Subject: kick-off, static eliminating ionizer bar

Film converters and board assemblers lose work to static: sheets cling and boards collect dust. They need an ionizer bar, fed with high-voltage AC and compressed air, that neutralises the work and blows it clean. Plan for 3,000 bars a year. Processes and suppliers are open.

- **Work:** up to 200 mm wide, passing 30 to 100 mm away. A test plate at 50 mm must fall from 1,000 V to 100 V within 2 s.
- **Supply, existing:** 7 kV AC, 50 or 60 Hz, limited to 5 mA. Its socket takes an 11 mm plug, has an M16 x 1.5 outside thread and a contact face 65 mm below its rim. An M4 earth stud sits beside it. The cable route is up to 1.8 m.
- **Air, existing:** 8 mm tube, 0.2 to 0.5 MPa, clean and dry. Use at most 250 normal litres a minute. Flow is set at the bar, and the setting must stay.
- **Mounting:** two M5 hexagon bolts (ISO 4017) from behind. Their spacing varies between machines, from 100 to 200 mm.
- **Size:** body section within 25 x 40 mm; length within 400 mm including the end connections. Mass with lead at most 500 g.
- **Handling loads:** 60 N pull on the cable at either end, 100 N sideways on the air connection, 50 N sideways on the tip of the unplugged plug.
- **Safety:** touching an emitter draws at most 50 microamps rms. Exposed metal other than the emitters is bonded to the earth stud through less than 4 ohm. A flat board sliding along the front must not touch an emitter.
- **Surroundings:** 0 to 50 °C, up to 70% humidity, the bar's own ozone, and weekly cleaning with a brush and alcohol.

The designer's answer:

Positions below are measured from the bar's slotted back. Lengthwise, the bar has an air end and a cable end.

## What the brief fixes

The supply gives 7 kV rms, so insulation sees 7 x 1.414 = 9.9 kV peak. Air at 0.5 MPa must run beside that voltage without leaking. Long plastic and metal parts grow differently up to 50 °C. The handling loads all arrive at the ends.

## Making ions without a dangerous touch

**1. Ten needles at 25 mm pitch.** The outer points are 225 mm apart, 12.5 mm beyond each edge of 200 mm work. The pitch is shorter than the nearest working distance of 30 mm, so the clouds can merge. A 50 mm pitch would leave gaps at that distance. At 12.5 mm, only 9.5 mm remains between the 3 mm sleeves, too little for a resistor in line, 11.4 mm long with its solder.

**2. Separate resistance for each needle.** The 50 microamp limit needs at least 7,000 V / 50 µA = 140 megohm. I choose 200 megohm: 35 µA and 0.25 W when touched. One shared resistor would let a single earthed needle shut down the whole bar. A series capacitor would have to stay below 19 pF at 60 Hz, and it passes the fast edge of a spark. A resistor limits every frequency.

**3. Tungsten needles in tinned copper sleeves.** Tungsten resists corona wear but does not take solder. Each 1.5 mm needle is therefore crimped in a sleeve, and the sleeve is soldered to the board. The points end at 31.6 mm and the plastic lips at 33 mm, so the points lie 1.4 mm below the front. Alumina collars surround the needles where they leave the resin.

## Keeping air and high voltage apart

**4. Two air galleries in the lips.** Air blown up around each needle would need an open air space among the high-voltage parts, which then could not be potted. A single gallery behind the board needs feed holes through the side walls. Even at the full 25 mm width, each 1.5 mm wall gains only 1.2 mm, and would need ten narrow holes over 20 mm deep. With a gallery in each lip, the jets are short drilled holes.

**5. Twenty 0.5 mm jets, one on each side of every needle.** Their area is 20 x 0.196 = 3.9 mm². Choked air at 0.5 MPa gauge passes about 66 normal litres a minute per mm²; with a discharge factor of 0.8 that is about 210. Each gallery has 10.9 mm², 5.6 times the area of its ten jets, so the far jets are not starved.

**6. A potted cartridge.** The ABS V0 liner holds an FR4 board, and polyurethane fills the channel to 25 mm. Nine windows in the board, about 300 mm² together, let resin under it and air out. The cable's screen ends about 62 mm from the core's solder pad, giving a long insulated path along the core. The first needle's sleeve is nearer: about 10 mm of resin parts it from the screen's tail.

## An earthed back that slides onto any bracket

**7. Extruded 6063-T6 housing.** An all-plastic body would need a separate earth electrode along the needles. Aluminium provides that electrode, the mounting and the stiffness in one piece. Its slot is 8.4 x 4 mm with a 5.4 mm mouth, so M5 heads slide but cannot turn. Tapped holes would suit only one bracket spacing.

**8. The cartridge is fixed at the air end only.** ABS outgrows aluminium by about 276 x 30 x (90 - 23) x 10⁻⁶ = 0.55 mm between 20 and 50 °C. The manifold's head is trapped between housing and air cap; the cable end floats, with 1.3 mm before the earth washer.

## Ends that take pressure and pulls

**9. Port, manifold and liner are one bonded unit.** A port in the cap would push it with 0.5 x 123 mm² = 61 N and need a seal that slides as the liner grows. Here the brass G1/8 port is pressed and bonded into the manifold, which is cemented into the liner. Pressure does not load the caps. A 0.4 mm radial gap separates the port's flange from the air cap. Valve and port would sit isolated in ABS, so a 0.3 mm copper strap earths them: its ring is clamped under the valve's hub, and its eye under a cap screw that cuts through the anodising into the housing.

**10. Gland in the cable cap.** Pivoting on the cap's back edge, a 60 N pull puts 60 x 16.5 / 4.5 = 220 N on two screws. At 110 N each, the plastic under the heads sees about 7 MPa.

**11. A long nylon plug stem.** It reaches 49 mm into the socket, and a 20 mm spring bridges the rest with 4 mm of squeeze. At the shoulder, 50 N x 69 mm from the spring's tip over a 108 mm³ section modulus gives 32 MPa. The tail is 11 mm thick as well: held behind the nut, it sees 50 x 74.4 / 108 = 34 MPa. A 9 mm tail would see 85 MPa, and damp nylon yields near 45 MPa. The spring's 0.7 mm wire folds under 50 N sideways, so a sliding guide pin must be added inside it. PTFE insulates better but is too weak for that. A copper ring crimps the stem's tail onto the jacket, so the conductor carries no pull. The die closes the tail's bore from 7.1 to 5.9 mm; at an estimated 2.8 MPa and a friction of 0.3, 130 mm² of jacket then holds about 110 N.

## Making 3,000 a year

- **Housing and liner:** extruded, about 850 m and 800 m a year. Open screw ports keep the housing free of closed hollows. The earth seat is masked from anodising, and a warning is lasered into the anodised side.
- **Caps, end plug, manifold, plug nut:** injection moulded in ABS V0, with draft. The manifold's two spigots are then milled and its ducts drilled.
- **Sleeves, air port, ferrule, stem:** turned.
- **Crimp ring:** sawn from copper tube.
- **Bond strap:** stamped from copper sheet, bent and tinned.
- **Collars:** pressed and fired.
- **Bus board:** etched and routed, with the resistors soldered on by reflow.
- **Contact spring:** coiled from stainless wire.
- **Bought:** needles, throttle valve with locknut and 8 mm push-in elbow, M16 gland with ozone-resistant EPDM seals, screened cable, screws, toothed washer, earth lead, tag and lug, shrink boot and twist tie.

## Assembly, with the high voltage proved early

1. Screw washer and earth tag into the housing. Press the port into the manifold with epoxy.
2. Crimp needles into sleeves; solder sleeves and cable core to the board.
3. Slide the liner over the board and add the collars. Cement in the end plug, with the cable through it, and the manifold.
4. Pour the resin under vacuum, needles up. Test for leaks and at high voltage.
5. Slide the cartridge in from the air end; solder the screen's tail to the tag.
6. Fit the air cap with the bond strap under one of its screws, then the cable cap, gland and valve.
7. Splice the earth lead to the cable's screen, build the plug on the cable, solder on the earth lug, and test the bar.

## Check against the brief

| Target | Verdict |
|---|---|
| 200 mm work, 30 to 100 mm away | Width met: points span 225 mm; effect at 30 and 100 mm to be tested |
| 1,000 to 100 V in 2 s at 50 mm | To be tested |
| Supply socket, earth stud | Met: M16 x 1.5 nut, 4 mm spring squeeze, M4 lug |
| 1.8 m route | Met: about 2.1 m of cable |
| 8 mm tube, setting holds | Met: push-in elbow, locknut |
| 0.5 MPa without leaks | To be tested on every cartridge |
| 250 normal litres a minute | About 210 calculated; to be tested |
| M5 bolts, 100 to 200 mm apart | Met: continuous slot, 284 mm long |
| Section 25 x 40 mm | Met: 22.6 x 35.6 mm over the caps |
| Length 400 mm | Met: 300 + 33.5 valve + 23 gland = 356.5 mm, leaving 43.5 mm for the cable's bend |
| Mass 500 g | Met: 417 g calculated, with lead |
| 60 N cable pull | To be tested; crimp estimated at 110 N |
| 100 N on air connection | To be tested; 2.55 N m at the housing's end |
| 50 N on plug | Missed by the bare spring, which needs its guide pin. Stem to be tested: 32 MPa at the shoulder with the nut held, 34 MPa in the tail if held behind it; damp nylon yields near 45 MPa |
| Touch current 50 µA | 35 µA calculated; open until the second resistor is in |
| Exposed metal earthed below 4 ohm | To be tested on every bar, from valve knob and from housing to earth lug. The strap has under 0.001 ohm and the screen, at an estimated 0.03 ohm a metre, 2.1 x 0.03 = 0.06 ohm; the rest is left for the contacts |
| Flat board clears needles | Met: 1.4 mm |
| 0 to 50 °C, humidity, ozone, cleaning | To be tested, with a shorter liner: growth and tolerances leave only 0.05 mm |

These weak spots stay open. The changes they call for, and the plug's guide pin, are not yet in the model that follows and must be there before release:

- An earthed needle puts 9.9 kV peak on a resistor rated for 10 kV, so a safe margin is missed. Only the supply's 5 mA limit stands behind it. Two such resistors of 100 megohm in series must share the voltage; their room on the board has to be worked out.
- The 1.3 mm at the floating end is almost used up by growth and an estimated 0.7 mm of tolerances. The liner must be shortened at that end.
- A fingertip can reach the sharp points. The warning on the housing, not in the model yet, is to tell users to keep their fingers off, and to switch the supply off before brushing. The buyer must be asked whether that is enough.
- A worn needle means changing the whole cartridge with its lead, which the buyer has yet to agree to.
- The bond strap's eye is clamped against the ABS of the air cap, which creeps, so the valve's earth contact can loosen with time. A metal spacer through the cap must carry the clamping force instead. The contact's resistance must also be measured after a long spell at 50 °C.
- The gland has only 7 mm of thread in a 1.8 mm boss wall, so its body is tightened with a torque wrench set to 1.5 N m. That pulls with about 1.5 / (0.2 x 0.016) = 470 N, or 5 MPa in the boss. The body is held while the gland's nut is tightened. If trial bosses crack or creep, their wall must grow.

design.py (build123d, millimetres) builds the pieces and their assembly, and ends with product, the parts list, where each made piece names the folder of its shop programs. Its other words: bodies: what moves as one, the first standing still; joins: how the copies of a body hold; joints: a tree, each at 0 in the pose drawn; after: joints that move first; holds_by: the pair that keeps a setting, or hand, or load; lifted: off the floor for this move; stops: copies that meet at the end of a range; cables: drawn only; order: each copy with the way it comes from, and how far; show: about six seconds of the product at work; along: threaded on before the wire is fixed; in_place: wound, tied or threaded where it sits; yearly: how many are made in a year; spec: the ratings, loads, sizes and flows of such a product; harnesses: wires and cables with their ends, holds and runs, cut to length; fills: oil, gas, sand, potting or vacuum in a vessel, not drawn. Part 1 of 2:

FILE: design.py
from math import atan, cos, pi, radians, sin, tan, tau

from build123d import *


# The bar lies along x. In its section, y runs from the slotted back to the needles and z across.
LENGTH, WIDTH, DEPTH = 300, 20, 33
DRAFT, EDGE_R = 0.5, 0.4
VOLTS, AMPS, AIR_BAR = 7000, 0.005, 5  # from a separate, current-limited AC supply and the air line

# Housing
HOUSING_LENGTH, HOUSING_DEPTH, WALL, BACK_R = 284, 25.5, 1.5, 3
SLOT_MOUTH, SLOT_WIDTH, SLOT_DEPTH = 5.4, 8.4, 4  # takes ISO 4017 M5 heads
FLOOR_Y, HOOK = 8.5, 0.9
SCREW_Y, SCREW_Z, SCREW_PORT_D, PORT_SLIT = 4.5, 7, 2.3, 1.4  # lengthwise screw ports
CAP_SCREW_D, CAP_SCREW_LENGTH, SCREW_HOLE = 2.9, 9.5, 3.2  # tapping screws lock in the ports
SCREW_D, TAP_DRILL, EARTH_SCREW_LENGTH, EARTH_X = 3, 2.5, 4, -138.8  # M3
WASHER_T, TAG_T, TAG_BEND, TAG_EYE = 0.7, 0.3, 4.5, 6

# Liner and air path
LINER_LENGTH, PLAY, HOOK_PLAY = 265, 0.2, 0.4
LIP_WIDTH, LIP_R = 19.8, 1.8
THROAT, LEDGE_Y, LEDGE, SHOULDER_Y = 8.6, 12.5, 1, 21.5
GALLERY_LONG, GALLERY_WIDE, JET_D = 4.5, 2.8, 0.5
PLATE_T, TONGUE, TONGUE_WALL, TONGUE_PLAY, BOND = 2, 4, 1.2, 0.1, 0.05
GATE_SINK = 0.5  # room for the gate's scar on end plug and manifold
PEG_LENGTH, SPIGOT_BORE, SPIGOT_DEPTH, DUCT_D = 3, (3.2, 1.5), 7.5, 2.4
HEAD_D, PLENUM_D, PLENUM_BACK = 18.6, 9.4, 1  # the manifold's head and hollows
PORT_D, PORT_FACE_D = 12.5, 15  # ISO 1179-1 G1/8 port
PORT_PRESS, PORT_PILOT, PORT_GROOVE, PORT_GROOVE_D = 0.05, 2.3, 1.1, 11.9

# Caps
CAP_LENGTH, CAP_WALL, CAP_END = 18.5, 1.1, 1.5
VALVE_Y, GLAND_Y = 22, 16.5
VALVE_THREAD, VALVE_PITCH, VALVE_THREAD_LENGTH = 9.73, 0.907, 6  # ISO 228 G1/8
GLAND_THREAD, GLAND_PITCH, GLAND_THREAD_LENGTH = 16, 1.5, 7  # EN 60423 M16
BOSS_WALL, BOSS_TIE, RIB, RIB_PITCH = 1.8, 7, 1.1, 11
RECESS_WIDTH, RECESS_DEPTH, RAMP = 5.9, 6, 6  # sinks the screw heads and leads the bolts in
STRAP_T, STRAP_WIDTH, STRAP_RING_D, STRAP_EYE_D = 0.3, 3, 14, 5.2  # bonds the valve to a cap screw

# Emitters
NEEDLES, PITCH = 10, 25
BOARD_LENGTH, BOARD_WIDTH, BOARD_T, BOARD_HOLE = 256, 13.2, 1.6, 1.3
RESISTOR_OFFSET, RESISTOR_ROOM = 8.5, (11.4, 5.6, 1.4)  # 4020 chip with its solder
WINDOW_OFFSET, WINDOW = 19, (7, 5, 1.5)  # lets the resin under the board and the air out
BUS_OFFSET = 4.15  # of the bus track, and of the cable's core above it, from the row of needles
SLEEVE_D, SLEEVE_HEIGHT, PIN_D, PIN_LENGTH = 3, 8, 1.1, 2.2
SOCKET_D, SOCKET_DEPTH, SOCKET_LEAD = 1.55, 4, 0.3
NEEDLE_D, NEEDLE_LENGTH, POINT_LENGTH, TIP_D = 1.5, 13.5, 5, 0.1
COLLAR_D, COLLAR_HEIGHT, COLLAR_BORE, POTTING_Y = 7.5, 4, 1.6, 25

# Lead inside the bar: jacket and screen end in the resin, and the core goes on past two needles to its pad
SCREEN_END_X, CORE_Y = -129.5, 17.8
EARTH_TAIL_D, EARTH_TAIL_AT = 1.6, (22, 3.2)  # the screen's sleeved tail comes back out through the end plug

# Throttle valve and gland, measured from the cap's end face
HUB_FROM, HUB_TO, HEX_TO, LOCKNUT_AT, KNOB_AT = 1, 14, 17.5, 23, 26.5
HUB_D, HEX_FLATS, LOCKNUT_D, LOCKNUT_HEIGHT, KNOB_D, KNOB_HEIGHT = 14.4, 10, 9.5, 3.5, 8.5, 6
BRANCH_AT, BRANCH_LENGTH, BRANCH_D, RING_D, TUBE_D = 8.5, 19.5, 14.8, 16.4, 8
SHANK_D, SEAT_D, CHAMBER_D, SEAT_AT, CHAMBER_TO, GUIDE_D, KNOB_GRIP = 9, 3, 6, 3, 12, 10.4, 4
SPINDLE_D, SPINDLE_PITCH, VALVE_LIFT, RELEASE_STROKE, LOCKNUT_SLANT = 5, 0.5, 5, 1, -20
GLAND_FLATS, GLAND_HEIGHT, GLAND_RING, GLAND_HEX, GLAND_NUT_AT, GLAND_DOME_AT = 19, 23, 1, 5.5, 7.5, 17
GLAND_BORE, GLAND_NECK, GLAND_POCKET, GLAND_SEAL_D, GLAND_MOUTH = 10.8, 16, 4, 13.2, 9

# Plug, measured along its axis from the nut's mouth
CABLE_D = 7
CORE_D, CORE_HOLE = 4.5, 4.8
NUT_D, NUT_LENGTH, NUT_END = 20, 18, 2
NUT_THREAD, NUT_PITCH, NUT_THREAD_LENGTH = 16, 1.5, 15  # ISO 261 M16 x 1.5 on the supply's socket
STEM_D, STEM_REACH = 11, 36
FLANGE_D, FLANGE_T, TAIL_D, TAIL_LENGTH = 13.6, 3, 11, 10
JACKET_GRIP, JACKET_BORE_DEPTH = 11, 15  # the room beyond the screen's end is filled with silicone
CRIMP_LENGTH, CRIMP_WALL = 7, 1
FERRULE_D, FERRULE_LENGTH, CONDUCTOR_HOLE, CONDUCTOR_DEPTH = 8, 9, 2.7, 7
SET_SCREW_D, SET_SCREW_DRILL, SET_SCREW_LENGTH = 2.5, 2.05, 6  # clamps the conductor and pins the stem
CLAMPED = 0.8  # the conductor in its end sleeve, squeezed against the far wall of its hole
NOSE_LENGTH, SET_SCREW_BACK = 5, 4
SPRING_D, SPRING_WIRE, SPRING_LENGTH = 7, 0.7, 20
BOOT_LENGTH, BOOT_WALL = 16, 0.6
PLUG_AT, PLUG_TURN, PLUG_DIP = (22, 161.5, 10), -20, 6.6
LUG_AT, LUG_TURN = (-21, 200, 0), -45
LUG_LENGTH, LUG_T, LUG_BARREL, LUG_BARREL_D = 12, 0.8, 5, 3.2  # DIN 46234 4-1

# Coiled cable: for each turn its half axes, and how far it rises at the front
TIE_AT, TIE_TURN, TIE_WIRE = (-122, 111, 0), 76, 0.9
COIL_TURNS = [(58, 44, 0), (63, 47, 0), (68, 50, 2), (72, 53, 6), (75, 56, 12)]

AXIS_Z = WIDTH / 2 + PLAY + CAP_WALL
CAP_HEAD = (LENGTH - HOUSING_LENGTH) / 2
INSIDE_Z = WIDTH / 2 - WALL
CHANNEL_Z = INSIDE_Z - PLAY - WALL
LIP_Y = HOUSING_DEPTH + PLAY
BOARD_TOP = LEDGE_Y + BOARD_T
SLEEVE_TOP = BOARD_TOP + SLEEVE_HEIGHT
FLANGE_AT = NUT_END - NUT_LENGTH
TAIL_END = FLANGE_AT - TAIL_LENGTH
NOSE_D = SPRING_D - 2 * SPRING_WIRE + 0.25  # the spring's end coils open to grip the ferrule's nose
SET_SCREW_TOP = CLAMPED - CONDUCTOR_HOLE / 2 + SET_SCREW_LENGTH
NECK_LENGTH = (HOUSING_LENGTH - LINER_LENGTH) / 2
HEAD_LENGTH = CAP_HEAD - CAP_END - PLAY
BOOT_AT = -NUT_LENGTH - 2 * PLAY
SCREW_PORTS = [(SCREW_Y, side * SCREW_Z) for side in (1, -1)]
GALLERIES = [((LIP_Y + DEPTH) / 2, side * (LIP_WIDTH + THROAT) / 4) for side in (1, -1)]
NEEDLE_XS = [(i - (NEEDLES - 1) / 2) * PITCH for i in range(NEEDLES)]
WINDOW_XS = [x + WINDOW_OFFSET for x in NEEDLE_XS[:-1]]
FEED_X = WINDOW_XS[1] + 1.5
ON_BASE = (Align.CENTER, Align.CENTER, Align.MIN)
FROM_BACK = (Align.MIN, Align.CENTER)

# Half sections: y, z, corner radius
HOUSING_HALF = [
    (WALL + SLOT_DEPTH, SLOT_WIDTH / 2, EDGE_R), (WALL, SLOT_WIDTH / 2, EDGE_R),
    (WALL, SLOT_MOUTH / 2, EDGE_R), (0, SLOT_MOUTH / 2, EDGE_R), (0, WIDTH / 2, BACK_R),
    (HOUSING_DEPTH, WIDTH / 2, EDGE_R), (HOUSING_DEPTH, INSIDE_Z - HOOK, EDGE_R),
    (HOUSING_DEPTH - WALL, INSIDE_Z - HOOK, EDGE_R), (HOUSING_DEPTH - WALL, INSIDE_Z, EDGE_R),
    (SCREW_Y + 2, INSIDE_Z, EDGE_R), (SCREW_Y + 0.9, SCREW_Z + PORT_SLIT / 2, 0),
    (SCREW_Y + 0.9, SCREW_Z - PORT_SLIT / 2, 0), (SCREW_Y + 2, SLOT_WIDTH / 2 + WALL, EDGE_R),
    (FLOOR_Y, SLOT_WIDTH / 2 + WALL, 1)]
CHANNEL_HALF = [
    (LIP_Y + 1, THROAT / 2, 1), (SHOULDER_Y, CHANNEL_Z, 1), (LEDGE_Y, CHANNEL_Z, 0),
    (LEDGE_Y, CHANNEL_Z - LEDGE, 0), (FLOOR_Y + WALL, CHANNEL_Z - LEDGE, 0.8)]
LINER_HALF = [
    (FLOOR_Y, INSIDE_Z - PLAY, 2), (HOUSING_DEPTH - WALL - HOOK_PLAY, INSIDE_Z - PLAY, EDGE_R),
    (HOUSING_DEPTH - WALL - HOOK_PLAY, INSIDE_Z - HOOK - PLAY, EDGE_R), (LIP_Y, INSIDE_Z - HOOK - PLAY, EDGE_R),
    (LIP_Y, LIP_WIDTH / 2, EDGE_R), (DEPTH, LIP_WIDTH / 2, LIP_R)]
POCKET_HALF = [(DEPTH - 5, 2.4, 1), (DEPTH - 3, THROAT / 2, 1), (DEPTH - 2, THROAT / 2, EDGE_R)]  # cores the manifold between its ducts

# The ways of the core and of the screen's tail through the resin
CORE_WAY = [(SCREEN_END_X, GLAND_Y, 0), (NEEDLE_XS[0] + SLEEVE_D, CORE_Y, -BUS_OFFSET), (FEED_X - 11, CORE_Y, -BUS_OFFSET),
            (FEED_X - 0.4, BOARD_TOP + 0.3, -BUS_OFFSET)]
TAIL_WAY = [(SCREEN_END_X + 2, GLAND_Y, 0), (SCREEN_END_X + 2, *EARTH_TAIL_AT), (-LINER_LENGTH / 2 - PLATE_T, *EARTH_TAIL_AT)]
TAIL_BEND = Edge.make_tangent_arc(TAIL_WAY[0], (1, 0, 0), TAIL_WAY[1])


def section(half):
    """A symmetric outline with rounded corners, from its half."""
    corners = half + [(y, -z, r) for y, z, r in reversed(half)]
    with BuildSketch() as outline:
        with BuildLine():
            Polyline([(y, z) for y, z, r in corners], close=True)
        make_face()
        for y, z, r in corners:
            if r:
                fillet(outline.vertices().sort_by_distance((y, z, 0))[0], r)
    return outline.sketch


def turned(*points):
    """A solid of revolution about z, from (radius, z) points."""
    with BuildPart() as solid:
        with BuildSketch(Plane.XZ):
            Polygon(*points, align=None)
        revolve(axis=Axis.Z)
    return solid.part


def drafted_pin(diameter, end):
    return turned((0, 0), (diameter / 2, 0), (diameter / 2 - abs(end) * tan(radians(DRAFT)), end), (0, end))


def housing_section():
    with BuildSketch() as profile:
        add(section(HOUSING_HALF))
        with Locations(SCREW_PORTS):
            Circle(SCREW_PORT_D / 2, mode=Mode.SUBTRACT)
    return profile.sketch


def make_housing():
    with BuildPart() as housing:
        with BuildSketch(Plane.YZ):
            add(housing_section())
        extrude(amount=HOUSING_LENGTH / 2, both=True)
        with Locations(Location((EARTH_X, FLOOR_Y, 0), (-90, 0, 0))):  # earth thread
            Hole(SCREW_D / 2, FLOOR_Y)
    return housing.part


def liner_section():
    with BuildSketch() as profile:
        add(section(LINER_HALF + [(DEPTH, THROAT / 2, LIP_R)] + CHANNEL_HALF))
        with Locations(GALLERIES):
            SlotOverall(GALLERY_LONG, GALLERY_WIDE, mode=Mode.SUBTRACT)
    return profile.sketch


def make_liner():
    with BuildPart() as liner:
        with BuildSketch(Plane.YZ):
            add(liner_section())
        extrude(amount=LINER_LENGTH / 2, both=True)
        for y, z in GALLERIES:  # a jet on each side of every needle
            with Locations([Location((x, DEPTH, z), (-90, 0, 0)) for x in NEEDLE_XS]):
                Hole(JET_D / 2, DEPTH - y)
    return liner.part


def tongue_section(gap):
    floor, top, ledge = FLOOR_Y + WALL, SHOULDER_Y - 1, CHANNEL_Z - LEDGE
    return section([(floor + gap, ledge - gap, 0.8), (LEDGE_Y + gap, ledge - gap, 0), (LEDGE_Y + gap, CHANNEL_Z - gap, 0),
                    (top, CHANNEL_Z - gap, 0), (top, ledge - TONGUE_WALL, 0), (floor + TONGUE_WALL, ledge - TONGUE_WALL, 1)])


def laps():
    """Cemented into the liner's end: a tongue in the channel, which also stops the board, and a peg in each gallery."""
    with BuildPart() as lap:
        with BuildSketch(Plane.YZ):
            add(tongue_section(TONGUE_PLAY))
        extrude(amount=TONGUE, dir=(-1, 0, 0), taper=DRAFT)
        with BuildSketch(Plane.YZ):
            with Locations(GALLERIES):
                SlotOverall(GALLERY_LONG - 2 * TONGUE_PLAY, GALLERY_WIDE - 2 * TONGUE_PLAY)
        extrude(amount=-PEG_LENGTH, taper=DRAFT)
    return lap.part


def make_end_plug():
    """Dams the resin and shuts the galleries; the cable's jacket and the screen's tail are cemented into it."""
    with BuildPart() as plug:
        with BuildSketch(Plane.YZ):
            add(section(LINER_HALF))
            Rectangle(2 * (FLOOR_Y + GATE_SINK), WIDTH, mode=Mode.SUBTRACT)
            with Locations((GLAND_Y, 0)):
                Circle(CABLE_D / 2 + TONGUE_PLAY, mode=Mode.SUBTRACT)
            with Locations((EARTH_TAIL_AT[0], -EARTH_TAIL_AT[1])):
                Circle(EARTH_TAIL_D / 2 + TONGUE_PLAY, mode=Mode.SUBTRACT)
        extrude(amount=PLATE_T)
        add(laps())
    return plug.part


def ducts():
    """Mouth and end of the two holes that are drilled at 45 degrees from the manifold's cone to its spigots."""
    for y, z in GALLERIES:
        radial = Vector(0, y - VALVE_Y, z)
        sunk = PORT_D / 2 - PLENUM_D / 2
        mouth = Vector(NECK_LENGTH - sunk, VALVE_Y, 0) + radial.normalized() * PLENUM_D / 2
        yield mouth, Vector(mouth.X - radial.length + PLENUM_D / 2, y, z)


def manifold_hollows():
    """What the mould's core forms: the port's seat, the cone and plenum under it, and a pocket behind the head."""
    seat = (PORT_D - PORT_PRESS) / 2
    with BuildPart() as hollows:
        with Locations(Location((NECK_LENGTH, VALVE_Y, 0), (0, 90, 0))):
            add(turned((0, HEAD_LENGTH), (seat + PLAY, HEAD_LENGTH), (seat, HEAD_LENGTH - PORT_GROOVE), (seat, PORT_PILOT),
                       (seat - BOND, -BOND), (0, -seat)))
        with BuildSketch(Plane.YZ.offset(NECK_LENGTH)) as coring:
            with Locations((FLOOR_Y + WALL, 0)):
                Rectangle(HEAD_D / 2, 2 * CHANNEL_Z, align=FROM_BACK)
            with Locations((VALVE_Y, 0)):
                Circle(HEAD_D / 2 + PLAY, mode=Mode.SUBTRACT)
            fillet(coring.vertices(), 0.7)
            with Locations((VALVE_Y - PLENUM_BACK, 0)):
                Circle(PLENUM_D / 2)
        extrude(amount=PLATE_T - NECK_LENGTH, taper=2 * DRAFT)
    return hollows.part


def manifold_moulding():
    with BuildPart() as moulding:
        with BuildSketch(Plane.YZ.offset(NECK_LENGTH)):
            add(section(LINER_HALF))
            Rectangle(2 * (DEPTH - GATE_SINK), WIDTH, mode=Mode.INTERSECT)
        extrude(amount=NECK_LENGTH, dir=(-1, 0, 0), taper=DRAFT)
        add(laps())
        with BuildSketch(Plane.YZ.offset(NECK_LENGTH)):
            with Locations((VALVE_Y, 0)):
                Circle(HEAD_D / 2)
        extrude(amount=HEAD_LENGTH, taper=2 * DRAFT)
        add(manifold_hollows(), mode=Mode.SUBTRACT)
        with BuildSketch(Plane.YZ):
            add(section(POCKET_HALF))
        extrude(amount=NECK_LENGTH - PLATE_T, dir=(1, 0, 0), taper=DRAFT, mode=Mode.SUBTRACT)
    return moulding.part


def make_manifold():
    """Its neck is keyed in the housing. Its head lies between the housing's end and the air cap: the liner's one fixed point."""
    with BuildPart() as manifold:
        add(manifold_moulding())
        with BuildSketch(Plane.YZ.offset(-PEG_LENGTH)):  # the pegs are milled out to spigots
            with Locations(GALLERIES):
                SlotOverall(*SPIGOT_BORE)
        extrude(amount=SPIGOT_DEPTH, mode=Mode.SUBTRACT)
        for mouth, end in ducts():
            with Locations(Plane(end, z_dir=mouth - end)):
                add(turned((0, -0.3 * DUCT_D), (DUCT_D / 2, 0), (DUCT_D / 2, NECK_LENGTH), (0, NECK_LENGTH)), mode=Mode.SUBTRACT)
    return manifold.part


def make_air_port():
    """Pressed into the manifold wet with epoxy: the knurl takes the valve's torque, and the beads at pilot and groove seal."""
    with BuildPart() as port:
        with Locations((0, 0, -CAP_HEAD)):
            Cylinder(PORT_D / 2 - TONGUE_PLAY, PORT_PILOT, align=ON_BASE)
            Cylinder(PORT_GROOVE_D / 2, CAP_HEAD - STRAP_T, align=ON_BASE)
        with Locations((0, 0, PORT_PILOT - CAP_HEAD)):
            Cylinder(PORT_D / 2, HEAD_LENGTH - PORT_PILOT - PORT_GROOVE, align=ON_BASE)
        with BuildSketch(Plane.XY.offset(-STRAP_T)):  # leaves room for the bond strap's ring
            Circle(PORT_FACE_D / 2)
        extrude(amount=HEAD_LENGTH - CAP_HEAD + STRAP_T)
        Hole(VALVE_THREAD / 2)
    return port.part


def cap_form(grow, length):
    """The bar's outline, grown all round and drafted from the cap's mouth toward its end face at x = 0."""
    with BuildPart() as form:
        with BuildSketch(Plane.YZ.offset(-CAP_LENGTH)):
            add(section([(-grow, WIDTH / 2 + grow, BACK_R + grow), (DEPTH + grow, WIDTH / 2 + grow, LIP_R + grow)]))
        extrude(amount=length, taper=DRAFT)
        fillet(form.faces().sort_by(Axis.X)[-1].edges(), EDGE_R)
    return form.part


def cap_recess():
    """Two pockets for the screw heads, and between them a funnel that ends flush with the bolt slot."""
    inner = SCREW_Z - RECESS_WIDTH / 2
    with BuildPart() as recess:
        with BuildSketch(Plane.YZ) as pockets:
            with Locations((PLAY, 0)):
                RectangleRounded(SCREW_Y + RECESS_WIDTH / 2 - PLAY, 2 * SCREW_Z + RECESS_WIDTH, RECESS_WIDTH / 2, align=FROM_BACK)
            Rectangle(DEPTH, 2 * inner, mode=Mode.SUBTRACT)
            fillet(pockets.vertices().filter_by_position(Axis.Y, -inner - PLAY, inner + PLAY), 1)
        extrude(amount=-RECESS_DEPTH, taper=DRAFT)
        for x, flare in ((-CAP_HEAD, 0), (0, 2 * CAP_HEAD * tan(radians(RAMP)))):
            with BuildSketch(Plane.YZ.offset(x)):
                with Locations((WALL + SLOT_DEPTH / 2, 0)):
                    Rectangle(SLOT_DEPTH + flare, SLOT_WIDTH + flare)
        loft()
    return recess.part


def cap():
    with BuildPart() as shell:
        add(cap_form(PLAY + CAP_WALL, CAP_LENGTH))
        outside = shell.part
        add(cap_form(PLAY, CAP_LENGTH - CAP_END), mode=Mode.SUBTRACT)
        with BuildSketch(Plane.YZ.offset(-CAP_END)):  # a pad seats on the housing's end, all round the screws
            Rectangle(2 * FLOOR_Y, 2 * WIDTH)
        extrude(amount=CAP_END - CAP_HEAD, taper=2 * DRAFT)
        add(outside, mode=Mode.INTERSECT)
        add(cap_recess(), mode=Mode.SUBTRACT)
        with BuildSketch(Plane.YZ):  # notch in line with the slot
            Rectangle(2 * SLOT_DEPTH, SLOT_MOUTH + 2 * CAP_LENGTH * tan(radians(DRAFT)))
        extrude(amount=CAP_LENGTH, dir=(-1, 0, 0), taper=DRAFT, mode=Mode.SUBTRACT)
        with BuildSketch(Plane.YZ):
            with Locations(SCREW_PORTS):
                Circle(SCREW_HOLE / 2)
        extrude(amount=-CAP_LENGTH, mode=Mode.SUBTRACT)
    return shell.part


def make_air_cap():
    with BuildPart() as air_cap:
        add(cap())
        with Locations(Location((0, VALVE_Y, 0), (0, 90, 0))):
            Hole(PORT_FACE_D / 2 + HOOK_PLAY)
        with BuildSketch(Plane.YZ.offset(-CAP_END)):  # thickens the pad behind the bond strap's leg
            with Locations((FLOOR_Y, SCREW_Z)):
                Rectangle(RIB, 2 * (AXIS_Z - SCREW_Z) - CAP_WALL)
        extrude(amount=CAP_END - CAP_HEAD + PLAY, taper=DRAFT)
        with BuildSketch(Plane.YZ):  # the strap's leg and eye sink into a screw's pocket
            with Locations((SCREW_Y, SCREW_Z)):
                Rectangle(RECESS_WIDTH / 2 + STRAP_T + PLAY, STRAP_WIDTH + 2 * PLAY, align=FROM_BACK)
        with BuildSketch(Plane.YZ):
            with Locations((SCREW_Y, SCREW_Z)):
                Circle(RECESS_WIDTH / 2 - TONGUE_PLAY)
        extrude(amount=-RECESS_DEPTH - STRAP_T, taper=DRAFT, mode=Mode.SUBTRACT)
        with BuildSketch(Plane.YZ):  # and its arm into the end face, clear of the swivelling elbow
            with Locations((SCREW_Y, SCREW_Z)):
                Rectangle(VALVE_Y - SCREW_Y + PLAY, STRAP_WIDTH + PLAY, align=FROM_BACK)
        extrude(amount=-STRAP_T - PLAY, taper=DRAFT, mode=Mode.SUBTRACT)
    return air_cap.part


def make_bond_strap():
    """Earths valve and port: its ring lies under the valve's hub, and its eye under the head of a cap screw."""
    bend = SCREW_Y + RECESS_WIDTH / 2
    with BuildPart() as strap:
        with BuildSketch(Plane.YZ):
            with Locations((VALVE_Y, 0)):
                Circle(STRAP_RING_D / 2)
            with Locations((bend, SCREW_Z)):
                Rectangle(VALVE_Y - bend, STRAP_WIDTH, align=FROM_BACK)
            with Locations((VALVE_Y, 0)):
                Circle(VALVE_THREAD / 2 + PLAY, mode=Mode.SUBTRACT)
        extrude(amount=-STRAP_T)
        with BuildSketch(Plane.YZ):
            with Locations((bend, SCREW_Z)):
                Rectangle(STRAP_T, STRAP_WIDTH, align=FROM_BACK)
        extrude(amount=-RECESS_DEPTH - STRAP_T)
        with BuildSketch(Plane.YZ.offset(-RECESS_DEPTH)):
            with Locations((SCREW_Y, SCREW_Z)):
                Circle(STRAP_EYE_D / 2)
                Rectangle(bend + STRAP_T - SCREW_Y, STRAP_WIDTH, align=FROM_BACK)
                Circle(SCREW_HOLE / 2, mode=Mode.SUBTRACT)
        extrude(amount=-STRAP_T)
    return strap.part


def make_cable_cap():
    inside = Plane.YZ.offset(-CAP_END).shift_origin((-CAP_END, GLAND_Y, 0))
    with BuildPart() as cable_cap:
        add(cap())
        with BuildSketch(inside):  # the gland's boss, tied to the sides and ribbed to the front
            Circle(GLAND_THREAD / 2 + BOSS_WALL)
        with BuildSketch(inside):
            Rectangle(BOSS_TIE, WIDTH + CAP_WALL)
        with BuildSketch(inside):
            with GridLocations(0, RIB_PITCH, 1, 2):
                Rectangle(DEPTH + CAP_WALL / 2 - GLAND_Y, RIB, align=FROM_BACK)
        extrude(amount=CAP_END - CAP_HEAD, taper=DRAFT)
        add(cap_recess(), mode=Mode.SUBTRACT)
        with Locations(Location((0, GLAND_Y, 0), (0, 90, 0))):
            Hole(GLAND_THREAD / 2)
    return cable_cap.part


def board_outline(width):
    with BuildSketch() as outline:
        Rectangle(BOARD_LENGTH, width)
        with Locations([(x, 0) for x in WINDOW_XS]):
            RectangleRounded(*WINDOW, mode=Mode.SUBTRACT)
        with Locations((-BOARD_LENGTH / 2, 0)):  # a fork leaves solid resin round the screen's end
            RectangleRounded(PITCH - CABLE_D, CABLE_D, WINDOW[2], mode=Mode.SUBTRACT)
    return outline.sketch


def make_bus_board():
    with BuildPart() as board:
        with BuildSketch():
            add(board_outline(BOARD_WIDTH))
        extrude(amount=BOARD_T)
        with Locations([(x, 0) for x in NEEDLE_XS]):
            Hole(BOARD_HOLE / 2)
    return board.part


def make_sleeve():
    with BuildPart() as sleeve:
        Cylinder(SLEEVE_D / 2, SLEEVE_HEIGHT, align=ON_BASE)
        with Locations((0, 0, -PIN_LENGTH)):
            Cylinder(PIN_D / 2, PIN_LENGTH, align=ON_BASE)
        with Locations((0, 0, SLEEVE_HEIGHT)):
            CounterSinkHole(SOCKET_D / 2, SOCKET_D / 2 + SOCKET_LEAD, SOCKET_DEPTH, 90)
    return sleeve.part


def make_needle():
    with BuildPart() as needle:
        Cylinder(NEEDLE_D / 2, NEEDLE_LENGTH - POINT_LENGTH, align=ON_BASE)
        with Locations((0, 0, NEEDLE_LENGTH - POINT_LENGTH)):
            Cone(NEEDLE_D / 2, TIP_D / 2, POINT_LENGTH, align=ON_BASE)
    return needle.part


def make_collar():
    with BuildPart() as collar:
        Cylinder(COLLAR_D / 2, COLLAR_HEIGHT, align=ON_BASE)
        chamfer(collar.edges().filter_by(GeomType.CIRCLE), EDGE_R)
        Hole(COLLAR_BORE / 2)
    return collar.part


def lead_room():
    """Jacket, core and the screen's tail as they lie in the resin."""
    with BuildPart() as room:
        with BuildLine():
            Spline(CORE_WAY[:2], tangents=[(1, 0, 0), (1, 0, 0)])
            Line(CORE_WAY[1:3])
            TangentArc(CORE_WAY[2:], tangent=(1, 0, 0))
        with BuildSketch(Plane(CORE_WAY[0], z_dir=(1, 0, 0))):
            Circle(CORE_HOLE / 2)
        sweep()
        with BuildLine():
            add(TAIL_BEND)
            Line(TAIL_WAY[1:])
        with BuildSketch(Plane(TAIL_WAY[0], z_dir=(1, 0, 0))):
            Circle(EARTH_TAIL_D / 2 + TONGUE_PLAY)
        sweep()
        with BuildSketch(Plane(CORE_WAY[0], z_dir=(-1, 0, 0))):
            Circle(CABLE_D / 2 + TONGUE_PLAY)
        extrude(amount=CAP_LENGTH)
    return room.part


def make_potting():
    with BuildPart() as potting:
        with BuildSketch(Plane.YZ):
            add(section(CHANNEL_HALF))
            Rectangle(2 * POTTING_Y, WIDTH, mode=Mode.INTERSECT)
        extrude(amount=LINER_LENGTH / 2, both=True)
        with BuildSketch(Plane.YZ.offset(-LINER_LENGTH / 2), Plane.YZ.offset(LINER_LENGTH / 2 - TONGUE)):
            add(tongue_section(-TONGUE_PLAY))
        extrude(amount=TONGUE, dir=(1, 0, 0), mode=Mode.SUBTRACT)
        with BuildSketch(Location((0, LEDGE_Y, 0), (-90, 0, 0))):
            add(board_outline(WIDTH))
        extrude(amount=BOARD_T, mode=Mode.SUBTRACT)
        with Locations([Location((x, BOARD_TOP, 0), (-90, 0, 0)) for x in NEEDLE_XS]):
            Cylinder(SLEEVE_D / 2, SLEEVE_HEIGHT + COLLAR_HEIGHT, align=ON_BASE, mode=Mode.SUBTRACT)
            Hole(PIN_D / 2, PIN_LENGTH)
            with Locations((0, 0, SLEEVE_HEIGHT)):
                add(make_collar(), mode=Mode.SUBTRACT)
            with Locations((RESISTOR_OFFSET, 0)):
                Box(*RESISTOR_ROOM, align=ON_BASE, mode=Mode.SUBTRACT)
        add(lead_room(), mode=Mode.SUBTRACT)
    return potting.part


def make_plug_stem():
    with BuildPart() as stem:
        with Locations((0, 0, FLANGE_AT)):
            Cylinder(STEM_D / 2, STEM_REACH - FLANGE_AT, align=ON_BASE)
            Cylinder(FLANGE_D / 2, FLANGE_T, align=ON_BASE)
        with Locations((0, 0, TAIL_END)):
            Cylinder(TAIL_D / 2, TAIL_LENGTH, align=ON_BASE)
        ends = stem.faces().sort_by(Axis.Z)
        chamfer(ends[0].edges() + ends[-1].edges(), EDGE_R)
        with Locations((0, 0, STEM_REACH)):
            CounterBoreHole(CORE_HOLE / 2, FERRULE_D / 2, FERRULE_LENGTH)
        with Locations(Location((0, 0, TAIL_END), (180, 0, 0))):
            Hole(CABLE_D / 2 + BOND, JACKET_BORE_DEPTH)
        with Locations(Location((STEM_D / 2, 0, STEM_REACH - SET_SCREW_BACK), (0, 90, 0))):
            Hole((SET_SCREW_D + 2 * PLAY) / 2, STEM_D / 2)
    return stem.part


def make_plug_nut():
    with BuildPart() as nut:
        add(drafted_pin(NUT_D, -NUT_LENGTH))
        fillet(nut.faces().sort_by(Axis.Z)[0].edges(), 1)
        Hole(NUT_THREAD / 2, NUT_LENGTH - NUT_END)
        fillet(nut.faces().filter_by(Plane.XY).sort_by(Axis.Z)[1].edges(), 0.6)
        Hole(TAIL_D / 2 + PLAY)
    return nut.part


def make_ferrule():
    with BuildPart() as ferrule:
        with Locations((0, 0, -FERRULE_LENGTH)):
            Cylinder(FERRULE_D / 2 - BOND, FERRULE_LENGTH, align=ON_BASE)
        Cylinder(NOSE_D / 2, NOSE_LENGTH, align=ON_BASE)
        ends = ferrule.faces().sort_by(Axis.Z)
        chamfer(ends[0].edges() + ends[-1].edges(), EDGE_R)
        with Locations((0, 0, -FERRULE_LENGTH)):
            Hole(CONDUCTOR_HOLE / 2, CONDUCTOR_DEPTH)
        with Locations(Location((FERRULE_D / 2, 0, -SET_SCREW_BACK), (0, 90, 0))):
            Hole(SET_SCREW_D / 2, FERRULE_D / 2)
    return ferrule.part


def make_contact_spring():
    with BuildPart() as spring:
        Cylinder(SPRING_D / 2, SPRING_LENGTH, align=ON_BASE)
        Hole(SPRING_D / 2 - SPRING_WIRE)
    return spring.part


def make_crimp_ring():
    """The plug's cord grip, which also keeps the nut on: a 12.4 mm die closes it and the stem's tail on the jacket."""
    with BuildPart() as ring:  # drawn before crimping
        Cylinder(TAIL_D / 2 + CRIMP_WALL, CRIMP_LENGTH, align=ON_BASE)
        Hole(TAIL_D / 2)
    return ring.part


def make_shrink_boot():
    """Covers the crimp ring, and eases the cable's bend behind it."""
    step, ring, jacket = TAIL_END - BOOT_AT, TAIL_D / 2 + CRIMP_WALL + BOND, CABLE_D / 2 + BOND
    return turned((ring, 0), (ring + BOOT_WALL, 0), (ring + BOOT_WALL, step), (jacket + BOOT_WALL, step - 3),
                  (jacket + BOOT_WALL, -BOOT_LENGTH), (jacket, -BOOT_LENGTH), (jacket, step - 3), (ring, step))


def make_screw(diameter, length):
    """Pan head, ISO 7045 or ISO 7049."""
    with BuildPart() as screw:
        Cylinder(diameter / 2 + 1.3, 2.4, align=ON_BASE)
        fillet(screw.faces().sort_by(Axis.Z)[-1].edges(), 1.3)
        with Locations((0, 0, -length)):
            Cylinder(diameter / 2, length, align=ON_BASE)
    return screw.part


def make_set_screw():
    with BuildPart() as screw:
        with Locations((0, 0, -SET_SCREW_LENGTH)):
            Cylinder(SET_SCREW_D / 2, SET_SCREW_LENGTH, align=ON_BASE)
        chamfer(screw.faces().sort_by(Axis.Z)[0].edges(), 0.3)
        with BuildSketch():
            RegularPolygon(0.65, 6, major_radius=False)
        extrude(amount=-2, mode=Mode.SUBTRACT)
    return screw.part


def make_toothed_washer():
    with BuildPart() as washer:
        with BuildSketch():
            Circle(3)
            Circle(SCREW_HOLE / 2, mode=Mode.SUBTRACT)
            with PolarLocations(3, 9):
                Rectangle(1.4, 0.5, mode=Mode.SUBTRACT)
        extrude(amount=WASHER_T)
    return washer.part


def make_earth_tag():
    with BuildPart() as tag:
        with BuildSketch():
            Circle(2.75)
            Rectangle(TAG_BEND, 3, align=FROM_BACK)
            Circle(SCREW_HOLE / 2, mode=Mode.SUBTRACT)
        extrude(amount=TAG_T)
        with BuildSketch(Plane.YZ.offset(TAG_BEND)):
            Rectangle(3, TAG_EYE, align=(Align.CENTER, Align.MIN))
            with Locations((0, TAG_EYE)):
                Circle(1.5)
                Circle(0.7, mode=Mode.SUBTRACT)
        extrude(amount=TAG_T)
    return tag.part


def make_earth_lug():
    with BuildPart() as lug:
        with BuildSketch():
            Circle(4)
            Rectangle(LUG_LENGTH - LUG_BARREL, 2.4, align=FROM_BACK)
            Circle(2.15, mode=Mode.SUBTRACT)  # M4 stud
        extrude(amount=LUG_T)
        with BuildSketch(Plane.YZ.offset(LUG_LENGTH)):
            with Locations((0, LUG_BARREL_D / 2)):
                Circle(LUG_BARREL_D / 2)
                Circle(LUG_BARREL_D / 2 - LUG_T, mode=Mode.SUBTRACT)
        extrude(amount=-LUG_BARREL)
    return lug.part


def make_twist_tie():
    wide, high = 2 * CABLE_D, 3 * CABLE_D  # twisted tight, it sinks half its thickness into the jackets
    with BuildSketch(Plane.YZ) as bundle:
        with Locations((0, (high + TIE_WIRE) / 2)):
            RectangleRounded(wide, high, CABLE_D / 2)
    with BuildPart() as tie:
        with BuildSketch(Plane.XZ):
            with Locations((0, TIE_WIRE / 2)):
                Circle(TIE_WIRE / 2)
        sweep(path=bundle.sketch.wire())
        with Locations(Location((0, 0, high + TIE_WIRE / 2), (0, 60, 0))):  # twisted ends
            Cylinder(0.7 * TIE_WIRE, 6, align=ON_BASE)
    return tie.part


def hexagon(flats, start, end):
    with BuildPart() as nut:
        with Locations((0, 0, start)):
            Cylinder(0.58 * flats, end - start, align=ON_BASE)
        chamfer(nut.edges().filter_by(GeomType.CIRCLE), 0.05 * flats)
        with BuildSketch():
            RegularPolygon(flats / 2, 6, major_radius=False)
        extrude(amount=end, mode=Mode.INTERSECT)
    return nut.part


def knurled(diameter, height, slant=0):
    with BuildPart() as wheel:
        Cylinder(diameter / 2, height, align=ON_BASE)
        chamfer(wheel.edges().filter_by(GeomType.CIRCLE), 0.5)
        with Locations((0, 0, height / 2)), PolarLocations(diameter / 2, 20):
            Box(0.5, 0.5, 2 * height, rotation=(slant, 0, 45), mode=Mode.SUBTRACT)
    return wheel.part


def make_gland_body():
    with BuildPart() as body:
        add(hexagon(GLAND_FLATS, GLAND_RING, GLAND_HEX))
        with Locations((0, 0, -GLAND_THREAD_LENGTH)):
            Cylinder(GLAND_THREAD / 2, GLAND_THREAD_LENGTH + GLAND_NECK, align=ON_BASE)
        with Locations((0, 0, GLAND_NECK)):
            CounterBoreHole(GLAND_BORE / 2, GLAND_SEAL_D / 2, GLAND_POCKET)
    return body.part


def make_gland_washer():
    with BuildPart() as washer:
        Cylinder(GLAND_FLATS / 2, GLAND_RING, align=ON_BASE)
        Hole(GLAND_THREAD / 2)
    return washer.part


def make_gland_seal():
    foot, top = GLAND_NECK - GLAND_POCKET, GLAND_HEIGHT - 1.5
    return turned((CABLE_D / 2, foot), (GLAND_SEAL_D / 2, foot), (GLAND_SEAL_D / 2, GLAND_DOME_AT),
                  (GLAND_MOUTH / 2, top), (CABLE_D / 2, top))


def make_gland_nut():
    with BuildPart() as nut:
        with Locations((0, 0, GLAND_NECK)):
            Cylinder(GLAND_FLATS / 2 - PLAY, GLAND_HEIGHT - GLAND_NECK, align=ON_BASE)
        fillet(nut.faces().sort_by(Axis.Z)[-1].edges(), 4.5)
        add(hexagon(GLAND_FLATS, GLAND_NUT_AT, GLAND_DOME_AT))
        Hole(GLAND_THREAD / 2, GLAND_DOME_AT)
        Hole(GLAND_MOUTH / 2)
        add(make_gland_seal(), mode=Mode.SUBTRACT)
    return nut.part


def make_valve_body():
    with BuildPart() as body:
        with Locations((0, 0, -VALVE_THREAD_LENGTH)):
            Cylinder(VALVE_THREAD / 2, VALVE_THREAD_LENGTH, align=ON_BASE)
        Cylinder(HUB_D / 2 - 0.7, HUB_FROM, align=ON_BASE)
        Cylinder(SHANK_D / 2, HUB_TO, align=ON_BASE)
        add(hexagon(HEX_FLATS, HUB_TO, HEX_TO))
        add(turned((0, -VALVE_THREAD_LENGTH), (2.5, -VALVE_THREAD_LENGTH), (2.5, -1), (SEAT_D / 2, 0), (SEAT_D / 2, SEAT_AT),
                   (CHAMBER_D / 2, SEAT_AT), (CHAMBER_D / 2, CHAMBER_TO), (SPINDLE_D / 2, CHAMBER_TO),
                   (SPINDLE_D / 2, HEX_TO), (0, HEX_TO)), mode=Mode.SUBTRACT)  # outlet, seat and chamber
        with Locations(Location((0, 0, BRANCH_AT), (0, 90, 0))):
            Hole(2)
    return body.part


def make_valve_elbow():
    with BuildPart() as elbow:
        with Locations((0, 0, HUB_FROM)):
            Cylinder(HUB_D / 2, HUB_TO - HUB_FROM, align=ON_BASE)
        chamfer(elbow.faces().sort_by(Axis.Z)[-1].edges(), 1)
        with Locations(Location((0, 0, BRANCH_AT), (0, 90, 0))):  # push-in port for 8 mm tube
            add(turned((0, 0), (GUIDE_D / 2, 0), (GUIDE_D / 2, 4), (BRANCH_D / 2, 7), (BRANCH_D / 2, BRANCH_LENGTH),
                       (GUIDE_D / 2, BRANCH_LENGTH), (GUIDE_D / 2, 14), (TUBE_D / 2, 14), (TUBE_D / 2, 7.5), (0, 7.5)))
            Cylinder(2.5, BRANCH_LENGTH, align=ON_BASE, mode=Mode.SUBTRACT)
        Hole(SHANK_D / 2 + BOND)
        with Locations((0, 0, BRANCH_AT)):  # ring passage
            Cylinder(SHANK_D / 2 + 1.2, 5.5, mode=Mode.SUBTRACT)
    return elbow.part


def make_release_ring():
    with BuildPart() as ring:
        with Locations((0, 0, BRANCH_LENGTH + RELEASE_STROKE)):
            Cylinder(RING_D / 2, 2, align=ON_BASE)
            fillet(ring.faces().sort_by(Axis.Z)[-1].edges(), 0.8)
            Cylinder(GUIDE_D / 2 - BOND, 5, align=(Align.CENTER, Align.CENTER, Align.MAX))
        Hole(TUBE_D / 2 + 0.1)
        chamfer(ring.faces().sort_by(Axis.Z)[-1].inner_wires()[0].edges(), 0.6)
    return ring.part


def make_valve_spindle():
    closes_at, shoulder = SEAT_AT + VALVE_LIFT, CHAMBER_D / 2 - 0.1
    return turned((0, closes_at - 3), (SEAT_D / 2 - 0.6, closes_at - 3), (SEAT_D / 2 + 0.6, closes_at + 3), (shoulder, closes_at + 3),
                  (shoulder, CHAMBER_TO), (SPINDLE_D / 2, CHAMBER_TO), (SPINDLE_D / 2, KNOB_AT + KNOB_GRIP), (0, KNOB_AT + KNOB_GRIP))


def make_valve_knob():
    with BuildPart() as knob:
        Cylinder(3.3, 1, align=ON_BASE)
        with Locations((0, 0, 1)):
            add(knurled(KNOB_D, KNOB_HEIGHT))
        Hole(SPINDLE_D / 2, KNOB_GRIP)
    return knob.part


def make_valve_locknut():
    with BuildPart() as nut:
        add(knurled(LOCKNUT_D, LOCKNUT_HEIGHT, LOCKNUT_SLANT))
        Hole(SPINDLE_D / 2)
    return nut.part


def point(place, x=0, y=0, z=0):
    return list((place * Pos(x, y, z)).position)


def way(place, x=0, y=0, z=0):
    return list((place * Pos(x, y, z)).position - place.position)


def in_tie(n):
    """Where the cable lies on its nth pass through the tie: two abreast, three high."""
    return Vector(point(TIE, 0, (0.5 - n % 2) * CABLE_D, TIE_WIRE / 2 + (n // 2 + 0.5) * CABLE_D))


def coil_turn(n):
    """The run round one turn of the coil, clockwise from the tie."""
    a, b, rise = COIL_TURNS[n]
    start, points = -atan(a / b * tan(radians(TIE_TURN))), []
    for t in (i / 12 for i in range(1, 12)):
        angle = start + tau * t
        loop = Vector(a * (sin(angle) - sin(start)), b * (cos(angle) - cos(start)), rise * sin(pi * t * t) ** 2)
        points.append(list(in_tie(n) * (1 - t) + in_tie(n + 1) * t + loop))
    return [f"tie {n}", round(pi * (a + b)), *points, f"tie {n + 1}"]


def copies(name, count=NEEDLES):
    return [f"{name}-{i + 1}" for i in range(count)]

AIR_END = Location((0, 0, AXIS_Z))
CABLE_END = AIR_END * Rot(0, 180, 0)
FORWARD = Rot(-90, 0, 0)
OUTWARD = Rot(0, 90, 0)
VALVE = Location((LENGTH / 2, VALVE_Y, AXIS_Z)) * OUTWARD * Rot(0, 0, -90)
BRANCH = VALVE * Pos(0, 0, BRANCH_AT) * OUTWARD
GLAND = CABLE_END * Pos(LENGTH / 2, GLAND_Y) * OUTWARD * Rot(0, 0, 90)
EARTH = Location((EARTH_X, FLOOR_Y, AXIS_Z)) * FORWARD * Rot(0, 0, -90)
PLUG = Location(PLUG_AT) * Rot(0, 0, PLUG_TURN) * Rot(0, 90 + PLUG_DIP, 0) * Rot(0, 0, 180)
TIE = Location(TIE_AT, (0, 0, TIE_TURN))
LUG = Location(LUG_AT, (0, 0, LUG_TURN))

if __name__ == "__main__":
    sleeve, needle, collar, cap_screw = make_sleeve(), make_needle(), make_collar(), make_screw(CAP_SCREW_D, CAP_SCREW_LENGTH)
    screw_places = [end * Pos(LENGTH / 2 - RECESS_DEPTH, y, z) * OUTWARD for end in (CABLE_END, AIR_END) for y, z in SCREW_PORTS]
    assembly = Compound(children=[
        Location((0, 0, AXIS_Z)) * make_housing(),  # Housing-1
        Location((0, 0, AXIS_Z)) * make_liner(),  # Liner-1
        Location((0, 0, AXIS_Z)) * make_potting(),  # Potting-1
        Location((0, LEDGE_Y, AXIS_Z)) * FORWARD * make_bus_board(),  # Bus board-1
        *[Location((x, BOARD_TOP, AXIS_Z)) * FORWARD * sleeve for x in NEEDLE_XS],  # Sleeve
        *[Location((x, SLEEVE_TOP - SOCKET_DEPTH, AXIS_Z)) * FORWARD * needle for x in NEEDLE_XS],  # Needle
        *[Location((x, SLEEVE_TOP, AXIS_Z)) * FORWARD * collar for x in NEEDLE_XS],  # Collar
        CABLE_END * Pos(LINER_LENGTH / 2, 0) * make_end_plug(),  # End plug-1
        CABLE_END * Pos(LENGTH / 2, 0) * make_cable_cap(),  # Cable cap-1
        AIR_END * Pos(LINER_LENGTH / 2, 0) * make_manifold(),  # Manifold-1
        AIR_END * Pos(LENGTH / 2, 0) * make_air_cap(),  # Air cap-1
        AIR_END * Pos(LENGTH / 2, 0) * make_bond_strap(),  # Bond strap-1
        VALVE * make_air_port(),  # Air port-1
        *[place * cap_screw for place in screw_places],  # Cap screw
        EARTH * make_toothed_washer(),  # Toothed washer-1
        EARTH * Pos(0, 0, WASHER_T) * make_earth_tag(),  # Earth tag-1
        EARTH * Pos(0, 0, WASHER_T + TAG_T) * make_screw(SCREW_D, EARTH_SCREW_LENGTH),  # Earth screw-1
        GLAND * make_gland_washer(),  # Gland washer-1
        GLAND * make_gland_body(),  # Gland body-1
        GLAND * make_gland_seal(),  # Gland seal-1
        GLAND * make_gland_nut(),  # Gland nut-1
        VALVE * make_valve_body(),  # Valve body-1
        VALVE * make_valve_elbow(),  # Valve elbow-1
        BRANCH * make_release_ring(),  # Release ring-1
        VALVE * make_valve_spindle(),  # Valve spindle-1
        VALVE * Pos(0, 0, KNOB_AT) * make_valve_knob(),  # Valve knob-1
        VALVE * Pos(0, 0, LOCKNUT_AT) * make_valve_locknut(),  # Valve locknut-1
        PLUG * make_plug_stem(),  # Plug stem-1
        PLUG * make_plug_nut(),  # Plug nut-1
        PLUG * Pos(0, 0, BOOT_AT - CRIMP_LENGTH) * make_crimp_ring(),  # Crimp ring-1
        PLUG * Pos(0, 0, BOOT_AT) * make_shrink_boot(),  # Shrink boot-1
        PLUG * Pos(0, 0, STEM_REACH) * make_ferrule(),  # Ferrule-1
        PLUG * Pos(SET_SCREW_TOP, 0, STEM_REACH - SET_SCREW_BACK) * OUTWARD * make_set_screw(),  # Set screw-1
        PLUG * Pos(0, 0, STEM_REACH) * make_contact_spring(),  # Contact spring-1
        TIE * make_twist_tie(),  # Twist tie-1
        LUG * make_earth_lug(),  # Earth lug-1
    ])

VALVE_UNIT = "push-in elbow throttle valve G1/8, 8 mm tube, meter-in, 10 bar, sealant on its thread"
GLAND_UNIT = "black nylon cable gland M16 x 1.5 with EPDM seals, tightened on 7 mm cable"
VALVE_COPIES = ["Valve body-1", "Valve elbow-1", "Release ring-1", "Valve spindle-1", "Valve knob-1", "Valve locknut-1"]
SHUT = 360 * VALVE_LIFT / SPINDLE_PITCH
LOCKED = 360 * (LOCKNUT_AT - HEX_TO) / SPINDLE_PITCH


def thread(male, d, pitch, start, end):
    return {"male": male, "d": d, "pitch": pitch, "from": [0, 0, start], "to": [0, 0, end]}


product = {
    "name": "Air-assisted ionizing bar",
    "yearly": 3000,
    "pieces": {
        "Housing": {"folder": "housing", "material": "aluminium 6063-T6", "finish": "anodised aluminium"},
        "Liner": {"folder": "liner", "material": "ABS V0", "finish": "#b5302a plastic"},
        "Potting": {"folder": "potting", "material": "cast polyurethane", "finish": "#a8281f plastic"},
        "Bus board": {"folder": "bus_board", "material": "FR4", "finish": "green"},
        "Sleeve": {"folder": "sleeve", "material": "copper", "finish": "tinned"},
        "Collar": {"folder": "collar", "material": "ceramic Al2O3", "finish": "white"},
        "End plug": {"folder": "end_plug", "material": "ABS V0", "finish": "#3d4645 plastic"},
        "Manifold": {"folder": "manifold", "material": "ABS V0", "finish": "#3d4645 plastic"},
        "Cable cap": {"folder": "cable_cap", "material": "ABS V0", "finish": "#3d4645 plastic", "threads": [
            {"male": False, "d": GLAND_THREAD, "pitch": GLAND_PITCH, "from": [0, GLAND_Y, 0], "to": [-CAP_HEAD, GLAND_Y, 0]}]},
        "Air cap": {"folder": "air_cap", "material": "ABS V0", "finish": "#3d4645 plastic"},
        "Air port": {"folder": "air_port", "material": "brass C360", "finish": "brass",
                     "threads": [thread(False, VALVE_THREAD, VALVE_PITCH, -STRAP_T, -CAP_HEAD)]},
        "Bond strap": {"folder": "bond_strap", "material": "copper", "finish": "tinned"},
        "Plug stem": {"folder": "plug_stem", "material": "PA6", "finish": "white plastic"},
        "Plug nut": {"folder": "plug_nut", "material": "ABS V0", "finish": "#3d4645 plastic",
                     "threads": [thread(False, NUT_THREAD, NUT_PITCH, 0, -NUT_THREAD_LENGTH)]},
        "Crimp ring": {"folder": "crimp_ring", "material": "copper", "finish": "copper"},
        "Ferrule": {"folder": "ferrule", "material": "brass C360", "finish": "tinned"},
        "Contact spring": {"folder": "contact_spring", "material": "stainless steel 304", "finish": "stainless steel"},
        "Needle": {"bought": f"ionizer emitter pin {NEEDLE_D} x {NEEDLE_LENGTH}, ground and polished point", "material": "tungsten",
                   "finish": "stainless steel", "grams": 0.35},
        "Cap screw": {"bought": f"TAPPING {CAP_SCREW_D}x{CAP_SCREW_LENGTH}"},
        "Earth screw": {"bought": f"ISO7045 M3x{EARTH_SCREW_LENGTH}"},
        "Set screw": {"bought": f"ISO4026 M{SET_SCREW_D}x{SET_SCREW_LENGTH}", "material": "stainless steel", "finish": "stainless steel"},
        "Toothed washer": {"bought": "serrated lock washer DIN 6798 A3.2", "material": "stainless steel", "finish": "stainless steel",
                           "grams": 0.1},
        "Earth tag": {"bought": "solder tag M3, tail bent up 90 deg", "material": "brass, tinned", "finish": "tinned", "grams": 0.1},
        "Earth lug": {"bought": "bare ring terminal 1 mm2, M4", "material": "copper, tinned", "finish": "tinned", "grams": 0.6},
        "Twist tie": {"bought": "twist tie, PVC-covered wire", "material": "PVC", "finish": "black plastic", "grams": 0.2},  # steel inside
        "Shrink boot": {"bought": "adhesive-lined heat-shrink tube 18/6", "material": "polyolefin", "finish": "black rubber", "grams": 0.3},
        "Gland washer": {"bought": GLAND_UNIT, "material": "rubber EPDM", "finish": "black rubber", "grams": 0.1},
        "Gland body": {"bought": GLAND_UNIT, "material": "PA6", "finish": "black plastic", "grams": 3.3,
                       "threads": [thread(True, GLAND_THREAD, GLAND_PITCH, GLAND_RING, -GLAND_THREAD_LENGTH),
                                   thread(True, GLAND_THREAD, GLAND_PITCH, GLAND_HEX, GLAND_NECK)]},
        "Gland seal": {"bought": GLAND_UNIT, "material": "rubber EPDM", "finish": "black rubber", "grams": 1},
        "Gland nut": {"bought": GLAND_UNIT, "material": "PA6", "finish": "black plastic", "grams": 2.3,
                      "threads": [thread(False, GLAND_THREAD, GLAND_PITCH, GLAND_NUT_AT, GLAND_DOME_AT)]},
        "Valve body": {"bought": VALVE_UNIT, "material": "brass", "finish": "nickel", "grams": 9,
                       "threads": [thread(True, VALVE_THREAD, VALVE_PITCH, 0, -VALVE_THREAD_LENGTH),
                                   thread(False, SPINDLE_D, SPINDLE_PITCH, CHAMBER_TO, HEX_TO)]},
        "Valve elbow": {"bought": VALVE_UNIT, "material": "PBT", "finish": "black plastic", "grams": 4},
        "Release ring": {"bought": VALVE_UNIT, "material": "POM", "finish": "#1238c8 plastic", "grams": 0.6},
        "Valve spindle": {"bought": VALVE_UNIT, "material": "brass", "finish": "brass", "grams": 4,
                          "threads": [thread(True, SPINDLE_D, SPINDLE_PITCH, CHAMBER_TO, KNOB_AT + KNOB_GRIP)]},
        "Valve knob": {"bought": VALVE_UNIT, "material": "brass", "finish": "nickel", "grams": 2,
                       "threads": [thread(False, SPINDLE_D, SPINDLE_PITCH, 0, KNOB_GRIP)]},
        "Valve locknut": {"bought": VALVE_UNIT, "material": "brass", "finish": "nickel", "grams": 1.4,
                          "threads": [thread(False, SPINDLE_D, SPINDLE_PITCH, 0, LOCKNUT_HEIGHT)]},
    },
    "bodies": {"bar": ["Housing-1"], "spindle": ["Valve spindle-1", "Valve knob-1"], "locknut": ["Valve locknut-1"],
               "elbow": ["Valve elbow-1"], "ring": ["Release ring-1"], "nut": ["Plug nut-1"]},
    "joins": [
        *[[name, "Bus board-1", "solder"] for name in copies("Sleeve")],
        *[[a, b, "crimp"] for a, b in zip(copies("Sleeve"), copies("Needle"))],
        *[[name, "Potting-1", "glue"] for name in copies("Collar") + copies("Sleeve") + ["Liner-1", "Bus board-1", "End plug-1", "Manifold-1"]],
        ["End plug-1", "Liner-1", "glue"], ["Manifold-1", "Liner-1", "glue"], ["Air port-1", "Manifold-1", "press"],
        ["Air port-1", "Manifold-1", "glue"], ["Contact spring-1", "Ferrule-1", "press"], ["Crimp ring-1", "Plug stem-1", "crimp"],
        ["Shrink boot-1", "Crimp ring-1", "glue"],
    ],
    "joints": [
        {"name": "throttle", "type": "screw", "on": "bar", "moves": "spindle", "at": point(VALVE, z=HUB_TO), "axis": [-1, 0, 0],
         "pitch": SPINDLE_PITCH, "range": [0, SHUT], "holds_by": ["Valve locknut-1", "Valve body-1"]},  # once the locknut is run down
        {"name": "lock", "type": "screw", "on": "spindle", "moves": "locknut", "at": point(VALVE, z=LOCKNUT_AT), "axis": [-1, 0, 0],
         "pitch": SPINDLE_PITCH, "range": [0, LOCKED]},
        {"name": "swivel", "type": "hinge", "on": "bar", "moves": "elbow", "at": point(BRANCH), "axis": [-1, 0, 0],
         "holds_by": ["Valve elbow-1", "Valve body-1"], "lifted": True},  # held by the friction of the unit's O-rings
        {"name": "release", "type": "slide", "on": "elbow", "moves": "ring", "at": point(BRANCH, z=BRANCH_LENGTH),
         "axis": way(BRANCH, z=-1), "range": [0, RELEASE_STROKE]},  # the unit's grab ring springs it back
        # The nut spins on the stem; in use it screws onto the supply's socket and draws the plug in
        {"name": "coupling", "type": "hinge", "on": "bar", "moves": "nut", "at": point(PLUG, z=FLANGE_AT), "axis": way(PLUG, z=1)},
    ],
